We mould and assemble small household appliances for several retail brands. They want a floor robot with a laser scanner that vacuums and mops on its own, to be sold with a station that we already build.

1. We need 50,000 a year. Factory cost is to be at most 95 US dollars, without the station.
2. Our largest press closes with 450 t. Line staff change often: nothing may need adjusting by hand, and no swapped lead may do damage.
3. It must pass under furniture 110 mm high. The body may be 360 mm across, bristles aside, and weigh 3.6 kg.
4. It runs from a 14.4 V battery, takes 48 W at full suction, and runs for 2.9 hours at quiet suction.
5. The blower must reach 10 kPa. The suction mouth is to be at least 140 mm wide, and dirt along walls must be reached too.
6. It must mop a path at least 200 mm wide. On carpet, everything wet must stand at least 8 mm clear of the floor.
7. It must hold at least 200 ml of dust and 55 ml of water. The user empties the dust by hand, without tools, or the station does it.
8. It must map rooms at distances up to 8 m, with a laser of class 1 to IEC 60825-1.
9. It must drive at 0.25 m/s or more, cross 10 mm door sills, stop at stairs, and notice whatever it touches, including furniture that only its highest part meets.
10. The station is fixed. It feeds 20 V, 1.5 A through two contacts 60 mm apart and 52 mm above the floor, at the robot's rear. Its beacon is on the centreline, 56 mm up. Its water nozzle is 54 mm up and 52 mm to the robot's right. Its dust mouth, 28 x 11 mm, reaches the robot from below, 121.5 mm ahead of the contacts.
11. The user must be able to change battery, brushes and mop cloths with a screwdriver at most.

---

**The rear wall is already taken**

The station decides the layout. Contacts, nozzle and beacon all meet the rear wall between 52 and 56 mm above the floor. A dust bin that slides out to the rear would have to pass through that same band, even in a body 360 mm across. So the bin lifts out upward, under a loose lid.

That fixes the scanner. Its turret ring has a radius of 42 mm. On the body's centre it would cover the bin, which starts 15 mm behind the centre, and a 360 mm body would gain only 20 mm. I put the turret 38 mm ahead of centre, where its ring ends 11 mm short of the bin. The deck stands at 76 mm and the turret at 96, in a body 320 mm across.

From front to rear I then have caster with the main board above it, battery, roller, bin, and blower between two mop drives. The wheels' axle passes through the body's centre, so the robot turns on the spot. Blower, mops and water sit behind the axle, so a steel block of 72 x 30 x 15 mm, 0.25 kg, goes over the caster. I estimate the centre of mass 14 mm ahead of the axle, to be weighed. With a full tank and the mops off the floor, the caster then carries (3.2 x 14 - 0.065 x 125) / 111.5 = 0.33 kg. Without the block it would carry under 0.1 kg, and a brisk start would lift the nose.

**Two wet discs that must leave the floor**

A towed cloth is cheaper than driven pads, but it only wipes, and it still needs a lift for carpet. I choose two felt pads of 114 mm, 116 mm apart, turning in opposite senses. A separate lifting motor would add a gearbox and a driver, which the cost aim rules out. Instead each mop motor lifts its own pad. The output sleeve has two helical ramps with a lead of 36 mm per turn, on which a cross pin in the spindle rides. Forward, the pin drives the pad. In reverse, a one-way needle clutch holds the spindle, and 100 degrees of turn raise it by 10 mm. The price is that a raised pad can't spin: turning forward lets it down.

A spring and the pad's own weight press with about 3.3 N. At a mean radius of 40 mm and a friction of 1 that needs 0.13 N m; the drive is rated at 0.2. Raised, the spring pushes 5.6 N, and 5.6 x 36 / 2π = 32 N mm climbs the ramp before friction.

**Staying on the floor**

On a rigid axle, a sill under the nose would lift the wheels. Each wheel therefore hangs on an arm that swings 28 degrees about a pivot 55 mm ahead, a drop of 26 mm. The arm is also the gearbox, and its motor lies inside the pivot. The spring pulls 10.5 N at a 29 mm lever, which gives 5.6 N at the wheel. With the pads pressed down a wheel carries only about 7 N, so a much stronger spring would lift the body, and roller and pads with it. At full drop only about 2.6 N is left, so grip is weakest there.

With the pads up a wheel carries up to 14 N. At a friction of 0.6 that needs 14 x 0.6 x 0.0325 = 0.27 N m, which is the drive's rating; its peak is 0.9.

The roller floats as well. Its housing swings 5 mm up on two pins, and a folded rubber boot joins it to a fixed wall, against which the bin's inlet seals. A sliding joint there would leak or jam with dirt. Ramps on the bumper's foot, beside the caster and on the roller guard lead the body onto a sill.

**One set of gears for six gearboxes**

Brushed motors with moulded spur gears cost less than brushless ones. Their current shows a jam, or at the wheels an encoder does. All six gearboxes use one second gear, and five share the first gear and the motor pinion.

| Drive | Ratio | Rated output | Output power | Motor |
|---|---|---|---|---|
| Wheel | 56:1 | 0.27 N m, 85 rpm | 2.4 W | 3.5 W |
| Mop | 54:1 | 0.2 N m, 180 rpm | 3.8 W | 5 W |
| Roller | 7.1:1 | 0.08 N m, 1,300 rpm | 10.9 W | 14 W |
| Side brush | 29:1 | 0.04 N m, 170 rpm | 0.7 W | 1 W |
| Scanner, by belt | 5.3:1 | 0.004 N m, 300 rpm | 0.13 W | 0.3 W |

The roller's rating means 4 N at its fins, and the side brush's 0.6 N at its tips; both loads need a test on carpet. Wheels, mops, roller and scanner each have a ball bearing at the output, with greased plain journals beside it in the gearboxes. The side brush has a plain bore.

The blower is bought. Its 48 mm impeller at 48,000 rpm has a tip speed of 121 m/s, so 10 kPa asks for 0.57 of ρu², which is reasonable.

**Moulds, and what they ask**

At 50,000 a year nearly everything is injection moulded, with 0.6 degrees of draft on tall walls. The chassis is one PC-ABS piece. Its full disc is 775 cm², about 310 t at 0.4 t/cm², so it fits the press and I needn't split it. Most shells and housings are ABS, the bin is clear polycarbonate, and gears are acetal or nylon. Tyres, roller fins and brush arms are TPE moulded over rigid cores, which saves gluing. Foam seals and felt pads are die cut. The mop spindles are cold headed, and their small clutch hubs are metal injection moulded, then hardened and ground.

Long mouldings shrink unequally. Two round cups therefore locate the bottom cover, and its other four screws pass slots that point toward them.

**Leads and assembly**

One board carries all drivers except the blower's, which is built into it. Leads to the rear run in the channels between bin and wheels; wheel arms and roller get slack. Neighbouring sockets differ in series or number of poles. Speaker and side brush share a plug, but their sockets lie 116 mm apart, beyond their leads' reach. Other like plugs have the same pin-out: the two wheels, the two mops, and the front cliff sensors with the beacon's receiver.

Gearboxes, scanner and bin are built on the bench. The caster goes into the chassis from below; weight, side brush drive, wheels, mop drives, duct, tank, pump, blower and roller go in from above. Then come boot, board, bumper and top frame. From below follow the bumper's strip, battery, bottom cover, guard, side brush and pads; bin and lid go in last. For service, one screw frees the side brush. With the brush off, six more free the bottom cover and the battery. The roller guard snaps off, and the pads peel off.

**Check against the brief**

- Size and mass: met, at 320 of 360 mm, 96 of 110 mm and 3.2 of 3.6 kg.
- Cost: not costed; quotes must be added up against 95 dollars before release. Shared gears, brushed motors and pads lifted by their own drives serve it.
- Press: met by estimate, 310 t of 450 t. No hand adjustment: met, as screws, pegs and seats place the parts. Swapped leads: met, by plug type, pin-out or reach.
- 48 W: to be tested. The motors and blower add up to 62 W at their ratings, and with the electronics the pack then gives 4.9 A, or 71 W, so it holds only at part load. At full suction the processor must therefore keep everything but the blower within 48 - 30 = 18 W, by slowing roller and mops. Wheels, side brush, scanner and electronics can take 71 - 30 - 14 - 10 = 17 W of that, which would leave roller and mops 1 W, too little. Unless the test shows far lower loads and clean floors, the buyer must be asked for more than 48 W: even drives without losses would need 10.9 + 2 x 3.8 = 18.5 W for roller and mops at their ratings.
- 2.9 hours: to be tested. The pack holds 14.4 x 5.2 = 75 Wh, which allows 25.8 W; the drives' speeds at quiet suction have still to be set to fit. A recharge at 1.2 A takes over four hours.
- 10 kPa: to be tested with all seals fitted. The low duct, at about 470 mm², is narrower than the blower's 616 mm² inlet; that is the price of running it under the blower.
- Mouth: met, with a 166 mm roller for 140 mm. Walls: to be tested. The side brush reaches 47 mm beyond the body toward the front right, but only 8 mm past its side, so the robot must keep walls within 8 mm on its right.
- Mopping: 230 mm over both pads, met in width, but a 2 mm strip between them stays dry on a straight pass. That is still open: the pads must grow until they touch, or passes overlap. Lift: 10 mm, but to be tested, as only friction in gears and motor holds a raised pad against its spring; if it sinks, the motor needs a holding current.
- Dust: met, about 260 ml beside the filter for 200 ml. Water: met, about 65 ml for 55 ml. Hand emptying: met.
- Scanner: met by the bought module's rating, 8 m and class 1; its certificate to IEC 60825-1 must still be obtained.
- Speed: met, 0.29 m/s for 0.25 m/s.
- Sills: to be tested. The bumper's foot clears 13 mm, but grip is low with the wheels dropped: it falls from 2 x 5.6 x 0.6 = 6.7 N to 2 x 2.6 x 0.6 = 3.1 N at full drop. The body's drag on its ramps must be worked out, and springs or ramps changed if it is more than the grip.
- Stairs: to be tested. Four sensors watch front and sides and none the rear, so it may reverse only over floor that it has just crossed.
- Touch: missed at the rear, and at the turret's sides. A bumper with 3 mm of travel senses blows from ahead. The turret cap slides 1.5 mm to the front or the rear, each way onto its own switch, as a cap that slid only rearward would miss low furniture when the robot reverses. Struck sideways in a turn it senses nothing, and needs travel and a switch for that too. The rear half of the body senses no blow from behind. Before release it needs a sprung bumper with switches of its own, which the model still lacks. How that bumper clears the station's contacts, nozzle and beacon has to be worked out, and it adds to the cost.
- Station: met in position at all its points. Whether its suction bends the bin's emptying flap far enough open is to be tested; if not, the flap must be thinner.
- Service: met.

There is no separate emergency stop: the processor opens the main switch. A surplus of water runs onto the right pad.

design.py (build123d, millimetres) builds the pieces and their assembly, and ends with product, the parts list, where each made piece names the folder of its shop programs. Its other words: bodies: what moves as one, the first standing still; joins: how the copies of a body hold; joints: a tree, each at 0 in the pose drawn; stops: copies that meet at the end of a range; couples: gears, screws, belts and cables; followers: pushed along until they touch; rolls: how it runs on the floor; springs: their two ends; cables: drawn only; order: each copy with the way it comes from, and how far; show: about six seconds of the product at work; along: threaded on before the wire is fixed; bends: pressed aside as the other moves; limbs: a latch, tab or flap that bends as part of its piece; yearly: how many are made in a year; spec: the ratings, loads, sizes and flows of such a product; drives: what moves each axis. Part 1 of 4:

FILE: design.py
"""Robot vacuum and mop with a laser scanner. The bumper faces -y, and +x is the robot's own left."""
import math
from typing import NamedTuple

from build123d import *


def polar(r, angle, about=(0, 0)):
    return about[0] + r * math.cos(math.radians(angle)), about[1] + r * math.sin(math.radians(angle))


def turned(point, angle, about=(0, 0)):
    x, y = point[0] - about[0], point[1] - about[1]
    return polar(math.hypot(x, y), math.degrees(math.atan2(y, x)) + angle, about)


def heading(a, b):
    return math.degrees(math.atan2(b[1] - a[1], b[0] - a[0]))


def paired(*points):
    """Each point on the left, then its twin on the right."""
    return [(side * x, y) for x, y in points for side in SIDES]


SIDES = 1, -1

# Mouldings
WALL, PLATE, THIN = 2.5, 2, 1.6
DRAFT, FULL_DRAFT = 0.6, 1.2  # on tall walls, and on short ones
LEAN = math.tan(math.radians(DRAFT))
PRESS, PIN_PRESS, TIGHT, BOND = 0.04, 0.03, 0.09, 0.1  # interference on knurled shafts, on captive gear pins, and in seats and on pegs; room for glue
LEAD_IN, SMALL_LEAD_IN = 0.4, 0.3  # chamfers on bearing seats, and on the bores for pins and shafts
BOSS, PILOT, CLEAR = 5.6, 2.1, 2.9  # for 2.6 thread-forming screws
SMALL_BOSS, SMALL_PILOT, SMALL_CLEAR = 4.6, 1.75, 2.5  # for 2.2 thread-forming screws

# Outside
RADIUS, HEIGHT = 160, 96
RIM_Z, SHOULDER_Z, SKIRT_Z, SKIRT_BEVEL, STRIP_Z = 78, 68, 18, 1.2, 13
RIM_LAND_R, REAR_COVE, BUMPER_COVE = (156.4, 157.2), ((148.5, 71), (153.2, 73.4)), ((151.1, 70.8), (154.1, 73.4))  # the coves by their foot and middle
DECK_R, DECK_Z, DECK_EDGE_Z, CROWN_R = 148, 76, 73.5, 125
SEAM_Y, SEAM_KINK_X, SEAM_RIM_Y, SEAM_GAP = -38, 98, -16, 0.6
REAR_END, BUMPER_END = ((148.5, 4), (160, 8.5)), ((148.5, -6), (160, -2.6))
TURRET, TURRET_RING_R, TURRET_DISH_Z = (0, -38), 42.3, 73.5
CAP_R, CAP_FLAT_R, CAP_SKIRT_Z, CAP_POST_R, CAP_POST_D, CAP_FOOT_Z = 35.5, 29.5, 85.5, 32.2, 5.8, 74.7
CAP_POSTS = [polar(CAP_POST_R, 45 + 90 * k) for k in range(4)]
KEY_Y, KEY_X, KEY_TRAVEL, KEY_SPARE = -113, 12, 1.3, 0.5  # each key ends on its own switch, with so much travel to spare
KEY_PAD_X, KEY_PAD_R, KEY_PAD_CORNER = 25, (105.5, 121.5), 6.5
FRONT_WINDOW, FRONT_WINDOW_Y, FRONT_WINDOW_BEVEL = (-24, 24, 31, 57), -155.5, 1.2
SIDE_WINDOW, SIDE_WINDOW_ANGLE = (-50, -17, 35, 55), 192.4
VENT_X, VENT_LENGTH, VENT_WIDTH, VENT_Z = 82, 28, 2.6, [36 + 5.5 * k for k in range(5)]
CONTACT_X, CONTACT_Z, CONTACT_FACE, CONTACT_T = 30, 52, (11, 8), 0.4
CONTACT_DEPTH, CONTACT_FLANGE, CONTACT_ANGLE = 4.3, 3.5, math.degrees(math.asin(CONTACT_X / (RADIUS - WALL / 2)))
REFILL, REFILL_PORT, REFILL_Y, RECEIVER_Z = (-52, 54), 6.9, (138, 150.5), 56
REFILL_SEAT_Y, REFILL_SEAT_D, REFILL_BORE, REFILL_HEAD, REFILL_STEM = 146, 8.5, 5, 7.7, 5.6  # the valve's seat on the tank, and its head and stem before they are squeezed

# Chassis and top frame
COVER_Z, BELLY_Z, FLOOR_Z, RECESS_Z, SHELF_Z, WALL_TOP = 10, 12, 14.5, 19.7, 22.2, 68.3
CHASSIS_R, CHASSIS_WALL, NOSE_Y, TAIL_R, TAIL_Y, LIP_Z, WALL_END_Y = 152, 2.6, -141, 157.1, 12.3, 28, 72
FRAME_Z, FRAME_TOP, FRAME_R, LOOM_Z = 68.5, 71, 142.5, 63.2
FRONT_TOWERS, REAR_TOWERS, TOWER_Z = paired((84, -75)), paired((137, 50), (20, 145)), 59
PANEL_SCREWS, PANEL_BOSS_Z = paired((100, -62), (55, -118)), 68.5
MAGNETS = paired((70, 0), (28, 112))
BAY, BAY_TOP, PLUG_WELL = (-68.9, 68.9, -93.7, -55.3), 50.2, (40, 67.5, -111, -90)  # the pack's plug is reached from below through this well
BATTERY, BAY_SCREWS, CUP_Z = (136.2, 37, 37), [(73.5, -83), (-73.5, -66)], 14.2
COVER_DATUM, CUP_D, CUP_PLAY = (0, -105), 8.4, 0.4  # the two round cups beside this point locate the bottom cover
COVER_SCREWS = BAY_SCREWS + paired((30, COVER_DATUM[1]), (141.5, 31))
COVER_SLOTS = 0.4, 0.4, 0, 0, 1, 1  # the other screws pass slots that are so much longer than wide, as cover and chassis shrink unequally
CLIFFS, CLIFF_SIZE = [(36, -132.5, 180), (-36, -132.5, 0), (142.6, 0, 90), (-142.6, 0, 90)], (20, 8, 11)
CLIFF_EAR_X, CLIFF_EAR_Z = 13.5, 6.5
CLIFF_POSTS = [polar(CLIFF_EAR_X, angle, (x, y)) for x, y, angle in CLIFFS]
SPEAKER, SPEAKER_D, CARPET, CARPET_D = (90, -100), 23, (59, -124.5), 16
WALL_SENSOR_R, WALL_SENSOR_ANGLE, WALL_SENSOR_EAR, WALL_SENSOR_Z = 148, 193, (-4.5, -14.5), 34
WALL_SENSOR_POST = turned((WALL_SENSOR_R + WALL_SENSOR_EAR[0], WALL_SENSOR_EAR[1]), WALL_SENSOR_ANGLE)

# Bumper
BUMP, STRIKER_X, BUMP_SPRING_X, BUMP_SPRING_Z, BUMP_SEAT_Y = 3, 32, 45, 28, -149.8
STRIP_SCREWS = paired(*[polar(156.2, angle - 90) for angle in (12, 62, 86)])
HOOK_ANGLES, HOOK_DEPTH, GUIDE_ANGLES = (-5, -55, -125, -175), 3, (-4, -176)
SIDE_TAB_ANGLES, SIDE_TAB_R, SIDE_TAB_WIDTH, FRONT_TAB = (-14, -166), 147, 14, (49.5, 55.5, -147.4, -138.6)  # tabs of the strip, which reach under the chassis wall
SWITCH, SWITCH_HOLES, SWITCH_PINS = (12.8, 6.5, 5.8), paired((3.25, 4.8)), [(x, 8) for x in (-5.08, 0, 5.08)]
SWITCH_STROKE, SWITCH_TRAVEL = 2.1, 1.5  # it switches at 0.8

# Sliding turret cap
CARRIER_Z, CAP_SPIGOT, CAP_FINGER, TURRET_SWITCH_Y = TURRET_DISH_Z - 2 * PLATE - 0.2, 4.2, 4, -86

# Gearing: module, teeth, profile shift. All teeth, pins, plain bores and ramps get lithium grease before their cover goes on
PRESSURE_ANGLE, BACKLASH = 20, 0.08
PINION, FIRST_WHEEL, FIRST_PINION = (0.5, 12, 0.3), (0.5, 44, -0.3), (0.6, 12, 0.3)
SECOND_WHEEL, SECOND_PINION, ROLLER_PINION = (0.6, 48, -0.3), (0.8, 12, 0.3), (0.6, 18, 0.3)
WHEEL_GEAR, MOP_GEAR, ROLLER_GEAR, BRUSH_GEAR = [(0.8, count, -0.3) for count in (46, 44, 32, 24)]
FIRST_PIN, SECOND_PIN, PIN_LENGTH, PIN_SHOULDER = 2, 3, 12, 0.3
PIN_SLOT = 0.4  # a slotted pin seat is so much longer than wide
SHAFT_STOP = 0.8  # the closed end of a pinion or pulley, on which its shaft stops
CASE_RIM, CASE_TOP, CASE_WALL, GEAR_ROOM = 10.6, 12.6, 1.7, 0.5  # from the face that the motor is screwed to
GEAR_FOOT, GEAR_STEP, GEAR_HEAD, OUTPUT_FACE = 2.4, 5.6, 10.2, 4.1
MOTOR_SCREW_R, ROLLER_MOTOR_SCREW_R = 8.5, 8


def apart(a, b):
    return a[0] * (a[1] + b[1]) / 2


def tip(gear):
    return gear[0] * (gear[1] / 2 + 1 + gear[2])


def train(output, headings):
    """Centres of motor, first gear, second gear and output; the output lies at the origin."""
    second = polar(apart(output, SECOND_PINION), headings[0])
    first = polar(apart(SECOND_WHEEL, FIRST_PINION), headings[1], second)
    return [polar(apart(FIRST_WHEEL, PINION), headings[2], first), first, second, (0, 0)]


# Drive wheels
WHEEL_R, WHEEL_WIDTH, HUB_R, TREAD_BLOCKS, ARM_X, DROP = 32.5, 18, 28, 20, 119, 28
WHEEL_TRAIN = train(WHEEL_GEAR, (180, 180, 180))
PIVOT = WHEEL_TRAIN[0]
ARM_SCREWS = [(x, side * y) for x, y in ((-35.2, 13), (-15.2, 15.8)) for side in SIDES]
SLEEVE_R, SLEEVE_LENGTH, HUB_HEX, HUB_FLOOR = 14, 24, 6.2, -13.2
WELL, SADDLE_X = (97.7, 134.2, -71.2, 35.5), (115.6, 118.6)
WELL_SCREWS = [(106, -77.5), (140.6, 20), (112, 42)]
WELL_ROOF = WHEEL_R + tip(WHEEL_GEAR) + GEAR_ROOM + CASE_WALL
HORN_R, HORN_LEAN, HORN_EYE_R, HORN_HOLE, PEG_R, SPRING_POST_Y = 29.5, 8, 3, 1.6, 26.5, 28
HORN_EYE, HORN_PEG = polar(HORN_R, 90 + HORN_LEAN, PIVOT), polar(PEG_R, 90 + HORN_LEAN, PIVOT)
HORN_STOP_Y = turned(HORN_EYE, -DROP, PIVOT)[0] + HORN_EYE_R
WHEEL_SPRING_X, WHEEL_SPRING = ARM_X + CASE_TOP - 1, (0.8, 6.5, 46, 64)  # wire, outside, coils, free length
WHEEL_SPRING_Y = HORN_EYE[0] + HORN_HOLE / 2, SPRING_POST_Y + 2.5  # its hooks bear in the horn's eye and behind the post
DROP_SWITCH = 120.4, turned(HORN_PEG, -DROP, PIVOT)[0] + 1.5 + SWITCH_STROKE - SWITCH_TRAVEL

# Caster
CASTER, CASTER_R, CASTER_TRAIL, CASTER_WELL_R, CASTER_ROOF, CASTER_BOSS_Z = (0, -117.5), 11, 6, 20, 29, 40
STEM_D, STEM_Z, STEM_TOP, STEM_HEAD = 4, 24.1, 42.5, (7, 1.5)
WEIGHT, WEIGHT_T, WEIGHT_Z = (-36, 36, -126.5, -96.5), 15, CASTER_ROOF + WALL
WEIGHT_BORE, WEIGHT_HOLE, WEIGHT_SCREWS = 9, 3, paired((28, CASTER[1]))
RUNNER_X, RUNNER_WIDTH, RUNNER = 22.5, 2.4, [(-150, 13.6), (-120, 4.5), (-108, 4.5), (-96, COVER_Z)]  # ramps that lift the nose and the caster onto a sill

# Roller
ROLLER_Y, ROLLER_R, ROLLER_LENGTH, ROLLER_X, FINS, FIN_SWEEP = -14, 19.5, 166, -91, 6, 2.8
CORE_R, SQUARE = 11.2, 6
TUNNEL_R, TUNNEL_X, TUNNEL_Z = 23, (-94.5, 80), 7
THROAT, THROAT_R, THROAT_ANGLE, COLLAR_END, BOOT_WALL, BOOT_STEP = (-27, 27, -6.5, 6.5), 2, 42, 27, 0.8, 1.2  # the throat rises rearward from the roller's axis
GUARD_RAMP, GUARD_RAMP_X = ((-48, 10.4), (-39.6, 5)), 71  # the underside of the guard's leading lip
FLOAT_PIVOT, FLOAT, FLOAT_ARM_X, FLOAT_SADDLE_X, FLOAT_PIN = (-56, 33), 6.8, (73, 76), (76.5, 79.5), 5
REST_X, UP_STOP_X, OPENING_Y, FLOAT_SINK = 47, -60, -50, 1  # off the floor it sinks this many degrees, onto its lugs
ROLLER_SECOND = polar(apart(ROLLER_GEAR, SECOND_PINION), 124)
ROLLER_TRAIN = [polar(apart(SECOND_WHEEL, ROLLER_PINION), 124, ROLLER_SECOND), ROLLER_SECOND, (0, 0)]
ROLLER_CASE_EARS, ROLLER_COVER_SCREWS = [(7, 23.8), (-25.4, -9.9)], [turned((7, side * 15), 124) for side in SIDES] + [polar(47.6, 124)]
CATCHES, CATCH_Z = [(-25, 1), (25, 1), (-60, -1), (50, -1)], 18.5  # x, and rear or front

# Side brush
BRUSH, BRUSH_R, BRUSH_ANGLE, BRUSH_ARMS, BRUSH_ARM_R = (-101, -97), 67, 153.5, 3, 28
TUFT_Z, TUFT_SLOPE = 8.6, 10  # the arms fall from this height on the axis, so that the free bristles reach 3 below the floor
BRUSH_TRAIN, BRUSH_EARS, BRUSH_HEX = train(BRUSH_GEAR, (11, 42, 15)), [(50, 4.5), (-13.5, -10), (43, 34.5)], 5.6
BRUSH_CASE_Z = FLOOR_Z + CASE_TOP

# Mop drives
PADS, PAD_R, PAD_T, DISC_R = paired((58, 85)), 57, 5, 54
LIFT, LIFT_TURN, SINK_TURN = 10, 100, 20  # the floor holds the pad above the foot of its ramp, so that the spring always presses
MOP_TRAIN, MOP_EARS, MOP_CASE_Z = train(MOP_GEAR, (0, 0, 0)), [(40, 17.5), (40, -17.5)], SHELF_Z + CASE_TOP
SPINDLE_D, SPINDLE_HEX, HEX_TOP, CROSS_PIN_Z, CROSS_PIN_LENGTH, SPRING_SEAT_Z, SOCKET_TOP = 6, 5, 37, 45, 16, 48.6, 9
CLUTCH, CLUTCH_Z, CLUTCH_HUB_Z = (8, 12, 8), 22, (20.4, 34.5)  # bore, outside and width of the one-way needle clutch
MOP_BEARING_Z, SLEEVE_CAP_Z, PAD_SPRING = 33.6, 65, (0.6, 10, 5, 27)
NOZZLES, NOZZLE_TOP = paired((95, 57)), 30

# Bin, blower and water
BIN, BIN_RIM, BIN_LID_Z, BIN_TOP = (-85.6, 85.6, 15.4, 61.6), 69.4, 70.4, 72.2
BIN_FLARE = (BIN_RIM - SHELF_Z) * LEAN
BIN_FRONT, BIN_REAR, BIN_EAR_X, BIN_CATCH_Z = BIN[2] - BIN_FLARE, BIN[3] + BIN_FLARE, 62, 60
BIN_HINGE, BIN_OPENS, HINGE_HOLE = (BIN_REAR + 2.6, BIN_RIM), 100, 2.05  # only the pin's knurl bites, so that the polycarbonate doesn't craze
WEDGE, WEDGE_X, WEDGE_Y, WEDGE_GAP = 8, 38.5, 13.8, 3.5  # the bin's inlet and the wall that faces it lean forward, so that the bin lifts clear of its seal
INLET, OUTLET, OUTLET_BARS, EMPTYING = (-27, 27, 38, 58), (-30, 30, 32, 62), (-10, 10), (-14, 14, 30, 41)
FILTER, FILTER_Z = (-36, 36, 48.5, 57.5), (23.8, 67.5)
BLOWER, BLOWER_R, BLOWER_INLET, BLOWER_Z, BLOWER_OUTLET = (0, 113), 30, 28, (37.5, 57), 30
DUCT_R, DUCT_FOOT, DUCT_TOP, HOOD = 24, 23.2, 36, (-36, 36, 64.4, 80)
BLOWER_SCREWS = [polar(36.5, angle, BLOWER) for angle in (25, 100, 215)]
TANK_R, TANK_X, TANK_Y, TANK_RIM, TANK_OUTLET = 153, (-102, -33.5), 107.5, 66.7, (134.5, 27.5)
OVERFLOW, OVERFLOW_D, OVERFLOW_TOP = (-62, 131), 7.4, 65.2
PUMP, PUMP_Z, PUMP_SCREWS = (50, 88, 108, 125), 29, [(62, 129.5), (45.5, 112)]
PUMP_INLET, PUMP_PORTS, PUMP_PORT_Z = (121, 27.5), [(62, 112), (56, 120)], 42
HOSE_D, HOSE_BORE, HOSE_GRIP = 4.5, 2.5, 3.5
SUPPLY_WAY = [(-14, 138.3, 27.5), (3, 141, 27.5), (24, 128, 27.5), (33, 122.2, 27.5)]
DRIP_WAYS = [(69, 105, 53), (84, 88, 56), (94, 65, 47)], [(50, 113, 55), (31, 95, 60), (0, 88, 60), (-32, 95, 59.8), (-58, 101.3, 58), (-81, 90, 55), (-94, 66, 47)]

# Scanner
SCANNER_Z, SCANNER_EARS, SCANNER_MOTOR = 59, paired((32, 32), (32, -32)), (-45, 0)
SCANNER_BEARING_Z, DRUM_R, PULLEY_R, BELT_D, BELT_Z = 63, 25.75, 4.25, 1.5, 65.5
ROTOR_TOP, HEAD_TOP, HEAD_POSTS, RANGER_PEGS = 71.6, 90.5, [polar(21.5, angle) for angle in (90, 200, 340)], paired((10, -9))
INTERFACE_SCREWS = paired((19.5, 0))

# Main board
BOARD_Z, BOARD_T = 55.5, 1.6
BOARD_OUTLINE = [(-76, -75), (-76, -123), (-42, -140), (42, -140), (76, -123), (76, -75)]
BOARD_SCREWS = paired((60, -91.5), (12, -130))
BUMP_SWITCH_Y = NOSE_Y + (BOARD_Z + 4 - FLOOR_Z) * LEAN + SWITCH_STROKE - SWITCH_TRAVEL
BOARD_SWITCHES = [(STRIKER_X, BUMP_SWITCH_Y, 0), (-STRIKER_X, BUMP_SWITCH_Y, 0), (TURRET[0], TURRET_SWITCH_Y, 0),
                  (TURRET[0], TURRET_SWITCH_Y - CAP_FINGER - 2 * SWITCH_STROKE, 180)]  # the last two face each other across the cap's finger
FRONT_SENSOR_Y = -140.5
# Sockets on the board: series, poles, middle of the mouth, and the way it faces. Neighbours differ in series or poles, so that no lead fits the wrong one
SOCKETS = {
    "battery": ("VH", 5, (54, -103), "down"), "scanner": ("GH", 6, (-16, -75), 90), "roller": ("VH", 2, (46, -75), 90),
    "left wheel": ("PH", 6, (66, -75), 90), "right wheel": ("PH", 6, (-66, -75), 90),
    "blower": ("XH", 4, (76, -90.8), 0), "pump": ("ZE", 2, (76, -101.2), 0), "left mop": ("PH", 2, (76, -108.3), 0), "left sensors": ("GH", 5, (76, -117.5), 0),
    "charger": ("XH", 2, (-76, -88.1), 180), "receiver": ("GH", 3, (-76, -96.5), 180), "right mop": ("PH", 2, (-76, -104.2), 180), "right sensors": ("GH", 8, (-76, -115), 180),
    "left cliff": ("GH", 3, (44, -132), "up"), "right cliff": ("GH", 3, (-44, -132), "up"), "carpet": ("GH", 4, (53.5, -127), "up"),
    "speaker": ("GH", 2, (63, -123), "up"), "side brush": ("GH", 2, (-53, -128.5), "up"),
}


# Sketches that many pieces share
def level(z):
    return Plane.XY.offset(z)


def facing_rear(y):
    """A plane whose sketch reads x and z; it extrudes toward -y."""
    return Plane.XZ.offset(-y)


def grown(box, by):
    return box[0] - by, box[1] + by, box[2] - by, box[3] + by


def around(centre, width, depth):
    return centre[0] - width / 2, centre[0] + width / 2, centre[1] - depth / 2, centre[1] + depth / 2


def at_catches(width, inner, outer):
    """A box at each catch of the bin's lid, from inner to outer beyond the front wall."""
    return both_sides((BIN_EAR_X - width / 2, BIN_EAR_X + width / 2, BIN_FRONT - outer, BIN_FRONT - inner))


def at_hinges(width, inner, outer):
    """A box at each hinge of the bin's lid, from inner to outer beyond the rear wall."""
    return both_sides((BIN_EAR_X - width / 2, BIN_EAR_X + width / 2, BIN_REAR + inner, BIN_REAR + outer))


def bin_pockets(z):
    return boxes(z, *at_catches(13, -2, 6), *at_hinges(13, -2, 6.6), r=1)


def throat_plane(along):
    """Square to the throat, so far from the roller's axis; its y points down and to the rear."""
    return Plane((0, ROLLER_Y, ROLLER_R), (1, 0, 0), (0, *polar(1, THROAT_ANGLE))).offset(along)


def wedge_y(z, behind=0):
    """The rear face of the leaning wall, or a face so far behind it, at this height."""
    return WEDGE_Y + (WALL_TOP - z) * math.tan(math.radians(WEDGE)) + behind / math.cos(math.radians(WEDGE))


def wedge_plane(behind=0):
    """On the rear face of the leaning wall, about the point where the throat's axis meets it; its y points down."""
    face = Plane((0, WEDGE_Y, WALL_TOP), (1, 0, 0), (0, *polar(1, WEDGE)))
    return face.shift_origin(Axis(throat_plane(0).origin, throat_plane(0).z_dir)).offset(behind)


def both_sides(*boxes):
    return [b for x0, x1, y0, y1 in boxes for b in ((x0, x1, y0, y1), (-x1, -x0, y0, y1))]


def on(where):
    return where if isinstance(where, Plane) else level(where)


def discs(where, d, places=((0, 0),), bore=0):
    with BuildSketch(on(where)) as sketch:
        with Locations(*places):
            Circle(d / 2)
            if bore:
                Circle(bore / 2, mode=Mode.SUBTRACT)
    return sketch.sketch


def slots(where, d, places, lengths, toward):
    """Slots of width d, each longer than wide by its length, that point toward one place; round where the length is 0."""
    with BuildSketch(on(where)) as sketch:
        for place, length in zip(places, lengths):
            with Locations(place):
                if length:
                    SlotCenterToCenter(length, d, rotation=heading(place, toward))
                else:
                    Circle(d / 2)
    return sketch.sketch


def boxes(where, *sizes, r=0):
    """Rectangles, each given as x0, x1, y0, y1."""
    with BuildSketch(on(where)) as sketch:
        for x0, x1, y0, y1 in sizes:
            with Locations(((x0 + x1) / 2, (y0 + y1) / 2)):
                if r:
                    RectangleRounded(x1 - x0, y1 - y0, r)
                else:
                    Rectangle(x1 - x0, y1 - y0)
    return sketch.sketch


def outline(where, points, r=0):
    clockwise = sum(a[0] * b[1] - a[1] * b[0] for a, b in zip(points, [*points[1:], points[0]])) < 0
    with BuildSketch(on(where)) as sketch:
        Polygon(*(points[::-1] if clockwise else points), align=None)
        if r:
            fillet(sketch.vertices(), r)
    return sketch.sketch


def spokes(where, r0, r1, width, angles, r=0):
    with BuildSketch(on(where)) as sketch:
        with Locations(*[Location(polar((r0 + r1) / 2, angle), angle) for angle in angles]):
            if r:
                RectangleRounded(r1 - r0, width, r)
            else:
                Rectangle(r1 - r0, width)
    return sketch.sketch


def hexagon(z, flats):
    with BuildSketch(level(z)) as sketch:
        RegularPolygon(flats / 2, 6, major_radius=False)
    return sketch.sketch


def segment(z, r, box, inner=0, corner=0):
    """What lies in the box of a disc or ring about the body's centre."""
    with BuildSketch(level(z)) as sketch:
        Circle(r)
        if inner:
            Circle(inner, mode=Mode.SUBTRACT)
        add(boxes(0, box), mode=Mode.INTERSECT)
        if corner:
            fillet(sketch.vertices(), corner)
    return sketch.sketch


def lobes(z, circles, more=0):
    """One face for each circle (centre, radius); they overlap, and join when extruded."""
    return [discs(z, 2 * (r + more), [centre]).face() for centre, r in circles]


def seat(d, foot, way, depth=5, outside=False):
    """Section of a bearing seat that opens toward way: a straight land at its foot, then draft, then a chamfer."""
    opens, land = -1 if outside else 1, 2.9
    r = (d - opens * TIGHT) / 2
    mouth = r + opens * (depth - land) * 2 * LEAN
    return outline(Plane.XZ, [(0, foot), (r, foot), (r, foot + way * land), (mouth, foot + way * (depth - LEAD_IN)), (mouth + opens * LEAD_IN, foot + way * depth), (0, foot + way * depth)])


def bore(d, mouth, end, both=False):
    """Section of a straight bore with a chamfer at its mouth, or at both ends."""
    r, step = d / 2, math.copysign(SMALL_LEAD_IN, end - mouth)
    far = [(r, end - step), (r + SMALL_LEAD_IN, end)] if both else [(r, end)]
    return outline(Plane.XZ, [(0, mouth), (r + SMALL_LEAD_IN, mouth), (r, mouth + step), *far, (0, end)])


def across(section, x0, x1, z=TUNNEL_Z, tall=60):
    """The section run along x, with ends that are drafted away from the height z."""
    with BuildPart() as part:
        extrude(section, FAR, both=True)
        extrude(boxes(z, (x0, x1, -FAR, FAR)), tall, both=True, taper=DRAFT, mode=Mode.INTERSECT)
    return part.part


def teeth(z, gear):
    """Involute spur teeth, the first on +x."""
    module, count, shift = gear
    angle = math.radians(PRESSURE_ANGLE)
    pitch, root = module * count / 2, module * (count / 2 - 1.25 + shift)
    base = pitch * math.cos(angle)

    def involute(r):
        roll = math.acos(min(base / r, 1))
        return math.tan(roll) - roll

    def flank(r, side):
        return polar(r, side * math.degrees((math.pi / 2 + 2 * shift * math.tan(angle) - BACKLASH) / count + involute(pitch) - involute(r)))

    start = max(base, root - module / 10)
    with BuildSketch() as tooth:
        with BuildLine():
            for side in SIDES:
                ThreePointArc(*[flank(r, side) for r in (start, (start + tip(gear)) / 2, tip(gear))])
            Line(flank(tip(gear), 1), flank(tip(gear), -1))
            Polyline(flank(start, 1), (root / 2, 0), flank(start, -1))
        make_face()
    with BuildSketch(level(z)) as sketch:
        Circle(root)
        with PolarLocations(0, count):
            add(tooth.sketch)
    return sketch.sketch


# The outside
RIM_R = RADIUS - (RIM_Z - SKIRT_Z) * LEAN
FAR = RADIUS + 12


def rim_blank(foot):
    """Section of the side wall and its inward flange, with stock where the cove is cut."""
    return outline(Plane.XZ, [(RADIUS - WALL, SKIRT_Z), (RADIUS, SKIRT_Z), (RIM_R, RIM_Z), (foot, RIM_Z), (foot, FRAME_Z), (153, FRAME_Z), (RIM_R - WALL + 4 * LEAN, RIM_Z - 4)])


def cove(foot, middle):
    """Section of the air above the cove, the rounded rim and the shoulder of the side wall."""
    (inner, outer), top, wall = RIM_LAND_R, RIM_Z - 0.1, RADIUS - (SHOULDER_Z - SKIRT_Z) * LEAN
    with BuildSketch(Plane.XZ) as sketch:
        with BuildLine():
            ThreePointArc(foot, middle, (inner, top))
            Line((inner, top), (outer, top))
            edge = JernArc((outer, top), (1, 0), 1, -76)
            shoulder = TangentArc(edge @ 1, (wall + 0.05, SHOULDER_Z), tangent=edge % 1)
            Polyline(shoulder @ 1, (FAR, SHOULDER_Z), (FAR, RIM_Z + 2), (CROWN_R, RIM_Z + 2), (CROWN_R, foot[1]), foot)
        make_face()
    return sketch.sketch


def half(z, end, way):
    """Plan of the rear or the front half, up to the slanted faces of the side notches."""
    (x0, y0), (x1, y1) = end
    inner, outer = [(x, y0 + (y1 - y0) * (x - x0) / (x1 - x0)) for x in (FRAME_R - 5, FAR)]
    return outline(z, [inner, outer, (FAR, way * FAR), (-FAR, way * FAR), (-outer[0], outer[1]), (-inner[0], inner[1])])


def crown(below=0):
    """Section of the deck: flat, then falling to its edge."""
    with BuildSketch(Plane.XZ) as sketch:
        with BuildLine():
            TangentArc((CROWN_R, DECK_Z - below), (DECK_R + 1, DECK_EDGE_Z - below - 0.2), tangent=(1, 0))
            Polyline((DECK_R + 1, DECK_EDGE_Z - below - 0.2), (DECK_R + 1, FRAME_Z), (0, FRAME_Z), (0, DECK_Z - below), (CROWN_R, DECK_Z - below))
        make_face()
    return sketch.sketch


def deck_plan(way, inset=0):
    """Plan of the lid (way 1) or the front panel (way -1)."""
    y = SEAM_Y + way * (SEAM_GAP / 2 + inset)
    edge_y = y + (SEAM_RIM_Y - SEAM_Y) * (FAR - SEAM_KINK_X) / (DECK_R - SEAM_KINK_X)
    with BuildSketch() as side:
        Polygon((SEAM_KINK_X, y), (FAR, edge_y), (FAR, way * FAR), (-FAR, way * FAR), (-FAR, edge_y), (-SEAM_KINK_X, y), align=None)
        fillet([v for v in side.vertices() if abs(v.X) < DECK_R], 30)
    with BuildSketch(level(FRAME_TOP)) as sketch:
        Circle(DECK_R - inset * 1.5)
        add(side.sketch, mode=Mode.INTERSECT)
        with Locations(TURRET):
            Circle(TURRET_RING_R + 0.4 + inset, mode=Mode.SUBTRACT)
    return sketch.sketch


def deck_shell(way):
    with BuildPart() as shell:
        extrude(deck_plan(way), 6, taper=2)
        revolve(crown(), Axis.Z, mode=Mode.INTERSECT)
        with BuildPart(mode=Mode.SUBTRACT):
            extrude(deck_plan(way, THIN), 6, taper=2)
            revolve(crown(PLATE), Axis.Z, mode=Mode.INTERSECT)
    return shell.part


def make_lid():
    under = DECK_Z - PLATE
    with BuildPart() as lid:
        add(deck_shell(1))
        # Ribs that bear on the top frame, clear of the bin
        extrude(boxes(under, (-100, 100, 70, 71.2), (-0.6, 0.6, 71.2, 122), *both_sides((93, 94.2, -30, 70), (55, 56.2, 71.2, 108))), FRAME_TOP - under)
        extrude(discs(under, 8.4, MAGNETS, bore=6.1), -2.6)  # magnet sockets
    return lid.part


def make_front_panel():
    under = DECK_Z - PLATE
    with BuildPart() as panel:
        add(deck_shell(-1))
        extrude(key_pad(FRAME_TOP, 0.3), 6, mode=Mode.SUBTRACT)
        chamfer(panel.faces().filter_by(Plane.XY).sort_by(Axis.Z)[-1].inner_wires()[0].edges(), 1)
        # Screw bosses and ribs
        extrude(discs(under + 0.4, SMALL_BOSS, PANEL_SCREWS), PANEL_BOSS_Z - under - 0.4, taper=DRAFT)
        extrude(discs(PANEL_BOSS_Z, SMALL_PILOT, PANEL_SCREWS), 5.8, taper=DRAFT, mode=Mode.SUBTRACT)
        extrude(boxes(under, (-80, 80, -93, -91.8), *both_sides((66, 67.2, -91.8, -44))), FRAME_TOP - under)
    return panel.part


def key_pad(z, more):
    """Both keys together: a band that curves with the rim."""
    inner, outer = KEY_PAD_R
    return segment(z, outer + more, (-KEY_PAD_X - more, KEY_PAD_X + more, -FAR, 0), inner - more, KEY_PAD_CORNER + more)


def key_plan(z, more):
    with BuildSketch(level(z)) as sketch:
        add(key_pad(0, more))
        add(boxes(0, (0.15 - min(more, 0), FAR, -FAR, 0)), mode=Mode.INTERSECT)
    return sketch.sketch


KEY_FLANGE_Z, TACT_TOP = DECK_Z - PLATE - 1.2, BOARD_Z + BOARD_T + 5


def make_left_key():
    with BuildPart() as key:
        extrude(key_plan(KEY_FLANGE_Z + 1.2, 0), PLATE)
        fillet(key.edges().group_by(Axis.Z)[-1], 0.5)
        extrude(key_plan(KEY_FLANGE_Z, 1.2), 1.2)  # flange under the panel
        extrude(key_plan(KEY_FLANGE_Z, -1.3), 1.7, mode=Mode.SUBTRACT)
        extrude(discs(DECK_Z - 1.4, 3.4, [(KEY_X, KEY_Y)]), TACT_TOP - DECK_Z + 1.4, taper=DRAFT)  # stem
    return key.part


def make_right_key():
    return mirror(make_left_key(), Plane.YZ)


def make_turret_cap():
    with BuildPart() as cap:
        with BuildSketch(Plane.XZ) as section:
            Polygon((0, HEIGHT), (CAP_FLAT_R, HEIGHT), (CAP_FLAT_R + 0.2, HEIGHT - 0.3), (CAP_R - 0.3, HEIGHT - 1.2), (CAP_R, CAP_SKIRT_Z), (CAP_R - 1.8, CAP_SKIRT_Z),
                    (CAP_R - 2, HEIGHT - 2.8), (CAP_FLAT_R, HEIGHT - PLATE), (0, HEIGHT - PLATE), align=None)
            fillet(section.vertices().sort_by_distance((CAP_R, HEIGHT, 0))[0], 1.4)
        revolve(axis=Axis.Z)
        with BuildSketch(level(HEIGHT - 1.9)):
            with PolarLocations(CAP_POST_R, len(CAP_POSTS), 45):
                Circle(CAP_POST_D / 2)
        extrude(amount=CAP_FOOT_Z - HEIGHT + 1.9, taper=DRAFT)
        # Spigots that slide in the top frame's slots
        extrude(discs(CAP_FOOT_Z, CAP_SPIGOT, CAP_POSTS), CARRIER_Z + PLATE - CAP_FOOT_Z)
        extrude(discs(CARRIER_Z + PLATE, SMALL_PILOT, CAP_POSTS), 18, taper=DRAFT, mode=Mode.SUBTRACT)
    return cap.part


TONGUE_X, TONGUE_ROOT, TONGUE_TOP, FINGER_Y = 3.5, -37, FRAME_Z - 0.2, TURRET_SWITCH_Y - SWITCH_STROKE - TURRET[1]


def make_cap_carrier():
    """A ring under the dish that keeps the cap in its slots; its finger works one switch when the cap is struck from ahead, and another when it is struck from behind"""
    top, under, tip, front = CARRIER_Z + PLATE, TONGUE_TOP - PLATE, BOARD_Z + BOARD_T + 0.8, FINGER_Y - CAP_FINGER
    tongue = [(-34, top), (TONGUE_ROOT, top), (TONGUE_ROOT, TONGUE_TOP), (front - 0.5, TONGUE_TOP), (front - 0.5, under), (-35, under), (-35, CARRIER_Z), (-34, CARRIER_Z)]
    # Its point leads it in between the two plungers, wherever the cap stands in its slots
    finger = [(front - 0.1, under + 1), (front, tip + 2), (front + 1.6, tip), (FINGER_Y - 1.6, tip), (FINGER_Y, tip + 2), (FINGER_Y + 0.1, under + 1)]
    with BuildPart() as carrier:
        extrude(discs(CARRIER_Z, 71, bore=58.6), PLATE)
        extrude(discs(CARRIER_Z, SMALL_CLEAR, CAP_POSTS), PLATE, mode=Mode.SUBTRACT)
        add(across(outline(Plane.YZ, tongue), -TONGUE_X, TONGUE_X, CARRIER_Z))
        add(across(outline(Plane.YZ, finger), -1, 1, CARRIER_Z))
    return carrier.part


def cap_slots(z, width):
    with BuildSketch(level(z)) as sketch:
        with Locations(*at_turret(CAP_POSTS)):
            SlotCenterToCenter(2 * SWITCH_TRAVEL - 0.1, width, rotation=90)
    return sketch.sketch


def rear_openings(y=FAR):
    """Exhaust grille, contact windows, refill port and the docking receiver's eye"""
    with BuildSketch(facing_rear(y)) as sketch:
        with Locations(*[(VENT_X, z) for z in VENT_Z]):
            SlotOverall(VENT_LENGTH, VENT_WIDTH)
        with Locations(*paired((CONTACT_X, CONTACT_Z))):
            Rectangle(CONTACT_FACE[0] + 0.6, CONTACT_FACE[1] - PRESS)
        with Locations(REFILL):
            Circle(REFILL_PORT / 2)
        with Locations((0, RECEIVER_Z)):
            Circle(3.5 + BOND / 2)
    return sketch.sketch


def make_top_frame():
    floated = turned((ROLLER_Y, ROLLER_R), FLOAT, FLOAT_PIVOT)
    cup_z, dish_r = PANEL_BOSS_Z - THIN, 28.2
    with BuildPart() as frame:
        revolve(rim_blank(FRAME_R - 2), Axis.Z)
        for side in SIDES:  # returns that close the rear wall at the notches
            extrude(outline(RIM_Z - 2, [(side * 152.3, 1), (side * 158.8, 1), (side * 158.8, 10.8), (side * 152.3, 8.4)], 0.8), SKIRT_Z - RIM_Z + 2, taper=DRAFT)
        revolve(cove(*REAR_COVE), Axis.Z, mode=Mode.SUBTRACT)
        revolve(outline(Plane.XZ, [(RADIUS - SKIRT_BEVEL, SKIRT_Z), (RADIUS + 1, SKIRT_Z), (RADIUS + 1, SKIRT_Z + SKIRT_BEVEL + 1)]), Axis.Z, mode=Mode.SUBTRACT)
        extrude(half(SKIRT_Z - 1, REAR_END, 1), HEIGHT, taper=DRAFT, mode=Mode.INTERSECT)
        extrude(rear_openings(), FAR - 110, mode=Mode.SUBTRACT)
        with BuildSketch(level(FRAME_Z)):
            Circle(FRAME_R)
            add(segment(0, 151, (-FAR, FAR, -2, 12)))
            add(boxes(0, grown(BIN, 1.1), r=5), mode=Mode.SUBTRACT)
            add(bin_pockets(0), mode=Mode.SUBTRACT)
            with Locations(TURRET):
                Circle(TURRET_RING_R - 1, mode=Mode.SUBTRACT)
        extrude(amount=FRAME_TOP - FRAME_Z)
        # Dished ring round the turret
        with BuildSketch(facing_rear(TURRET[1])):
            with BuildLine():
                RadiusArc((36.5, TURRET_DISH_Z), (TURRET_RING_R - 1.2, DECK_Z), -8)
                Polyline((TURRET_RING_R - 1.2, DECK_Z), (TURRET_RING_R - 0.15, DECK_Z), (TURRET_RING_R, FRAME_Z), (40.4, FRAME_Z), (40.3, 73), (37.5, TURRET_DISH_Z - PLATE),
                         (dish_r, TURRET_DISH_Z - PLATE), (dish_r, TURRET_DISH_Z), (36.5, TURRET_DISH_Z))
            make_face()
        revolve(axis=Axis((*TURRET, 0), (0, 0, 1)))
        # Flared feet, on which the cap's posts slide
        extrude(cap_slots(TURRET_DISH_Z, CAP_POST_D + 2), CAP_FOOT_Z - TURRET_DISH_Z, taper=40)
        extrude(cap_slots(FRAME_TOP, CAP_SPIGOT + 0.2), 4, mode=Mode.SUBTRACT)
        extrude(discs(FRAME_TOP, 2 * dish_r, [TURRET]), 4, mode=Mode.SUBTRACT)
        # Bosses for the chassis and the scanner
        for places, z in ((FRONT_TOWERS + REAR_TOWERS, TOWER_Z), (at_turret(SCANNER_EARS), SCANNER_Z + PLATE)):
            extrude(discs(FRAME_Z, BOSS, places), z - FRAME_Z, taper=DRAFT)
            extrude(discs(z, PILOT, places), FRAME_Z + 0.5 - z, taper=DRAFT, mode=Mode.SUBTRACT)
        # Cups for the panel's bosses and the lid's magnets, guides for the keys
        extrude(discs(FRAME_Z, 8.4, PANEL_SCREWS), cup_z - FRAME_Z)
        extrude(discs(PANEL_BOSS_Z, SMALL_BOSS + 0.4, PANEL_SCREWS), 3, mode=Mode.SUBTRACT)
        extrude(discs(cup_z, SMALL_CLEAR, PANEL_SCREWS), THIN, mode=Mode.SUBTRACT)
        extrude(discs(FRAME_Z, 9, MAGNETS), -1)
        extrude(discs(FRAME_TOP, 6.1, MAGNETS), -2, mode=Mode.SUBTRACT)
        extrude(discs(FRAME_Z, 6.6, paired((KEY_X, KEY_Y))), -2.8)
        extrude(discs(FRAME_TOP, 6.6, paired((KEY_X, KEY_Y))), DECK_Z - 1.5 - KEY_TRAVEL - KEY_SPARE - FRAME_TOP, taper=DRAFT)
        extrude(discs(DECK_Z, 3.7, paired((KEY_X, KEY_Y))), -11, taper=DRAFT, mode=Mode.SUBTRACT)
        # Posts that keep the drop switches on their pegs, shut the roller's pivots and end its float
        extrude(discs(FRAME_Z, 2.6, paired((DROP_SWITCH[0], DROP_SWITCH[1] + 3.5))), WELL_ROOF + PLATE + SWITCH[2] + 0.15 - FRAME_Z, taper=DRAFT)
        keeper_z = FLOAT_PIVOT[1] + FLOAT_PIN / 2 + 0.2
        extrude(boxes(FRAME_Z, *both_sides((*FLOAT_SADDLE_X, FLOAT_PIVOT[0] - 3.5, FLOAT_PIVOT[0] + 3.5)), r=0.8), keeper_z - FRAME_Z, taper=DRAFT)
        extrude(boxes(FRAME_Z, around((UP_STOP_X, floated[0]), 2.4, 8), r=0.8), floated[1] + TUNNEL_R - FRAME_Z, taper=DRAFT)
        extrude(boxes(FRAME_Z, (-30, 30, wedge_y(WALL_TOP, -PLATE) - 1.7, wedge_y(WALL_TOP, -PLATE) - 0.1)), -3, taper=8)  # backs the chassis' leaning wall
    return frame.part


def at_turret(places):
    return [(TURRET[0] + x, TURRET[1] + y) for x, y in places]


def front_opening(y, more=0):
    return boxes(facing_rear(y), grown(FRONT_WINDOW, more), r=4 + more)


def side_opening(x, more=0):
    return boxes(Plane.YZ.offset(x), grown(SIDE_WINDOW, more), r=3.5 + more)


def make_bumper():
    top = RIM_Z - 2
    face_y = NOSE_Y - BUMP + (top - FLOOR_Z) * LEAN
    with BuildPart() as bumper:
        revolve(rim_blank(DECK_R - 1.5), Axis.Z)
        extrude(front_opening(-FAR), -22, mode=Mode.SUBTRACT)
        outside = max(bumper.faces().filter_by(GeomType.CONE), key=lambda face: face.area)
        chamfer(outside.inner_wires()[0].edges(), FRONT_WINDOW_BEVEL)
        extrude(side_opening(-FAR), 26, mode=Mode.SUBTRACT)
        # Bosses for the strip, ribs that strike the switches, spring seats between cheeks, and side guides
        extrude(discs(top, SMALL_BOSS + 0.9, STRIP_SCREWS), SKIRT_Z - top, taper=DRAFT)
        extrude(boxes(top, *both_sides((STRIKER_X - 1.4, STRIKER_X + 1.4, -152, face_y)), r=0.8), 44 - top, taper=DRAFT)
        seat_y = BUMP_SEAT_Y + (top - BUMP_SPRING_Z) * LEAN
        extrude(boxes(top, *both_sides((BUMP_SPRING_X - 3.4, BUMP_SPRING_X + 3.4, -152, seat_y)), r=0.8), SKIRT_Z - top, taper=DRAFT)
        cheeks = [(x - 1.4, x + 1.4, -math.sqrt((RADIUS - 1.2) ** 2 - (x + 1.4) ** 2), seat_y + 2.2) for x in (BUMP_SPRING_X - 3.9, BUMP_SPRING_X + 3.9)]
        extrude(boxes(top, *both_sides(*cheeks), r=0.8), SKIRT_Z - top, taper=DRAFT)
        extrude(spokes(top, CHASSIS_R + 0.35 - (top - FLOOR_Z) * LEAN, 155.5, 2.6, GUIDE_ANGLES, r=0.8), SKIRT_Z - top, taper=DRAFT)
        revolve(cove(*BUMPER_COVE), Axis.Z, mode=Mode.SUBTRACT)
        extrude(half(SKIRT_Z - 1, BUMPER_END, -1), HEIGHT, taper=DRAFT, mode=Mode.INTERSECT)
        extrude(discs(SKIRT_Z, SMALL_PILOT, STRIP_SCREWS), 18, taper=DRAFT, mode=Mode.SUBTRACT)
        # Hooks behind the chassis wall
        hook_r = CHASSIS_R - CHASSIS_WALL + (WALL_TOP - HOOK_DEPTH - FLOOR_Z) * LEAN - 0.1
        extrude(spokes(FRAME_Z, hook_r - 2, hook_r, 10, HOOK_ANGLES), -HOOK_DEPTH)
    return bumper.part


def make_bumper_strip():
    plate_top = STRIP_Z + PLATE
    face = [(RADIUS - 3.6, STRIP_Z), (RADIUS, plate_top), (RADIUS, SKIRT_Z - 0.6), (RADIUS - 0.7, SKIRT_Z - 0.6), (RADIUS - 0.7, SKIRT_Z)]  # its foot is a ramp for sills
    with BuildPart() as strip:
        revolve(outline(Plane.XZ, [(155.2, STRIP_Z), *face, (RADIUS - 1.8, SKIRT_Z), (RADIUS - 1.8, plate_top + 1.2), (RADIUS - 3.4, plate_top), (155.2, plate_top)]), Axis.Z)
        extrude(half(STRIP_Z, BUMPER_END, -1), SKIRT_Z, taper=DRAFT, mode=Mode.INTERSECT)
        # Screw bosses; the heads of the front two are sunk
        for places, d in ((STRIP_SCREWS[:2], 7.2), (STRIP_SCREWS[2:], BOSS)):
            with BuildPart():
                extrude(discs(STRIP_Z, d, places), SKIRT_Z - STRIP_Z, taper=DRAFT)
                if d > BOSS:
                    revolve(outline(Plane.XZ, [(0, STRIP_Z), *face, (0, SKIRT_Z)]), Axis.Z, mode=Mode.INTERSECT)
        extrude(discs(STRIP_Z, SMALL_CLEAR, STRIP_SCREWS), SKIRT_Z - STRIP_Z, taper=-DRAFT, mode=Mode.SUBTRACT)
        extrude(discs(STRIP_Z, 4.6, STRIP_SCREWS[:2]), PLATE, mode=Mode.SUBTRACT)
        # Tabs under the chassis wall carry the robot when it is lifted by the bumper; lips behind that wall keep the ends from spreading
        extrude(spokes(STRIP_Z, SIDE_TAB_R, 156, SIDE_TAB_WIDTH, SIDE_TAB_ANGLES), PLATE)
        extrude(spokes(plate_top, SIDE_TAB_R, SIDE_TAB_R + 1.8, SIDE_TAB_WIDTH, SIDE_TAB_ANGLES), 2.8, taper=5)
        extrude(boxes(STRIP_Z, *both_sides(FRONT_TAB)), PLATE)
    return strip.part

def tab_notches():
    """The room in the chassis for the strip's tabs, through the bumper's whole travel."""
    x0, x1, _, y1 = FRONT_TAB
    with BuildSketch(level(BELLY_Z)) as sketch:
        with Locations((0, BUMP / 2)):
            add(spokes(0, SIDE_TAB_R - 0.7, CHASSIS_R + 1, SIDE_TAB_WIDTH + BUMP + 0.8, SIDE_TAB_ANGLES))
        add(boxes(0, *both_sides((x0 - 0.4, x1 + 0.4, NOSE_Y - 0.5, y1 + BUMP + 0.3))))
    return sketch.sketch


def wall_ring(inner, outer):
    """Section of a ring that follows the bumper's wall, from inner to outer beyond its inside face."""
    low, high = RADIUS - WALL, RIM_R - WALL
    return outline(Plane.XZ, [(low + inner, SKIRT_Z), (low + outer, SKIRT_Z), (high + outer, RIM_Z), (high + inner, RIM_Z)])


def make_front_window():
    with BuildPart() as window:
        extrude(front_opening(FRONT_WINDOW_Y + THIN + 0.6, 2.4), 8, taper=DRAFT)
        revolve(wall_ring(-0.05, 12), Axis.Z, mode=Mode.SUBTRACT)
        extrude(front_opening(FRONT_WINDOW_Y, -0.3), 8, taper=-2, mode=Mode.SUBTRACT)
    return window.part


SIDE_WINDOW_BACK = RADIUS - WALL - 2.7


def make_side_window():
    pane = (SIDE_WINDOW[0] - SIDE_WINDOW[1]) / 2, (SIDE_WINDOW[1] - SIDE_WINDOW[0]) / 2, *SIDE_WINDOW[2:]
    with BuildPart() as window:
        for more, outside, mode in ((2, -0.05, Mode.ADD), (-0.7, 1.4, Mode.ADD), (-2.4, -0.4, Mode.SUBTRACT)):  # flange, pane and hollow
            with BuildPart(mode=mode):
                extrude(boxes(Plane.YZ.offset(SIDE_WINDOW_BACK), grown(pane, more), r=3.5 + more), 5, taper=2)
                revolve(wall_ring(-8, outside), Axis.Z, mode=Mode.INTERSECT)
    return window.part


def make_charging_contact():
    """A hat of strip whose crown shows in the rear wall"""
    half_height, depth, t = CONTACT_FACE[1] / 2, CONTACT_DEPTH, CONTACT_T
    with BuildPart() as contact:
        with BuildSketch(Plane.YZ) as section:
            upper = [(0, half_height), (t - depth, half_height), (t - depth, half_height + CONTACT_FLANGE), (-depth, half_height + CONTACT_FLANGE), (-depth, half_height - t), (-t, half_height - t)]
            Polygon(*upper, *[(y, -z) for y, z in reversed(upper)], align=None)
            for corners, r in (((upper[0], upper[4]), 4 * t), ((upper[1], upper[5]), 3 * t)):
                fillet([v for v in section.vertices() if any(math.dist((v.X, abs(v.Y)), c) < 0.01 for c in corners)], r)
        extrude(amount=CONTACT_FACE[0] / 2, both=True)
    return contact.part


# The chassis
def chassis_plan(z, inset=0):
    return segment(z, CHASSIS_R - inset, (-FAR, FAR, NOSE_Y + inset, FAR))


def well_plan(z, more, side=1):
    """Plan of a wheel well; its front outer corner is cut off to clear the chassis wall."""
    x0, x1, y0, y1 = grown(WELL, more)
    return outline(z, [(side * x, y) for x, y in ((x0, y0), (128.6 + more * 0.5, y0), (x1, -59.5 - more * 0.5), (x1, y1), (x0, y1))], 1 + more)


def tank_plan(z, more=0):
    return segment(z, TANK_R + more, (TANK_X[0] - more, TANK_X[1] + more, TANK_Y - more, FAR), corner=3.2 + more)


def duct_plan(z, more=0, hood=True):
    with BuildSketch(level(z)) as sketch:
        add(boxes(0, (-DUCT_R - more, DUCT_R + more, HOOD[2] + 6, BLOWER[1])))
        add(discs(0, 2 * (DUCT_R + more), [BLOWER]))
        if hood:
            add(boxes(0, grown(HOOD, more), r=2.5 + more))
    return sketch.sketch


def saddle(x, side=1):
    """Section of the seat for the wheel arm's tapered sleeve at x."""
    return discs(Plane.YZ.offset(side * x), 2 * (SLEEVE_R - (ARM_X - x) * LEAN + 0.15), [(PIVOT[0], WHEEL_R)])


def at_brush(places):
    return [(BRUSH[0] + x, BRUSH[1] - y) for x, y in places]


MOP_POSTS = paired(*[(PADS[0][0] + x, PADS[0][1] + y) for x, y in MOP_EARS])
BUMP_PEGS, BUMP_PEG_Y = paired((BUMP_SPRING_X, BUMP_SPRING_Z)), NOSE_Y + (BUMP_SPRING_Z - FLOOR_Z) * LEAN


def pad_recess(z):
    x, y = WELL[0] - WALL, WELL[3] + WALL
    return outline(z, [(x, TAIL_Y - 4), (x, y), (FAR, y), (FAR, FAR), (-FAR, FAR), (-FAR, y), (-x, y), (-x, TAIL_Y - 4)], 0.5)


def wheel_openings(z, arm_y):
    return boxes(z, *both_sides((WELL[0] + 0.2, WELL[1] - 0.2, -40.5, WELL[3] - 0.2), (SADDLE_X[1] + 0.1, WELL[1] - 0.2, arm_y, -35)), r=1)


WEDGE_TOP, WEDGE_FOOT, TAB_ROOM = wedge_y(WALL_TOP, -PLATE), wedge_y(SHELF_Z, -PLATE), STRIP_Z + PLATE + 0.2 - BELLY_Z
BOOT_WINDOW = grown(THROAT, THIN + BOOT_WALL + BOOT_STEP + 0.5)


def cover_cups(z, d):
    return slots(z, d, COVER_SCREWS, COVER_SLOTS, COVER_DATUM)


def cup_sockets(z, wall=0):
    """Each leaves its cup the same travel that the cup's slot leaves the screw."""
    return slots(z, CUP_D + CUP_PLAY + 2 * wall, COVER_SCREWS, [2 * length for length in COVER_SLOTS], COVER_DATUM)


def floor_windows(z):
    with BuildSketch(level(z)) as sketch:
        with Locations(*[Location((x, y), angle) for x, y, angle in CLIFFS]):
            RectangleRounded(CLIFF_SIZE[0] - 3, CLIFF_SIZE[1] - 2, 1.5)
        with Locations(CARPET):
            Circle(CARPET_D / 2 - 1.2)
        with Locations(BRUSH):
            Circle(5.6)
        with Locations(SPEAKER):
            with GridLocations(4.5, 0, 4, 1):
                SlotOverall(13, 2, rotation=90)
    return sketch.sketch
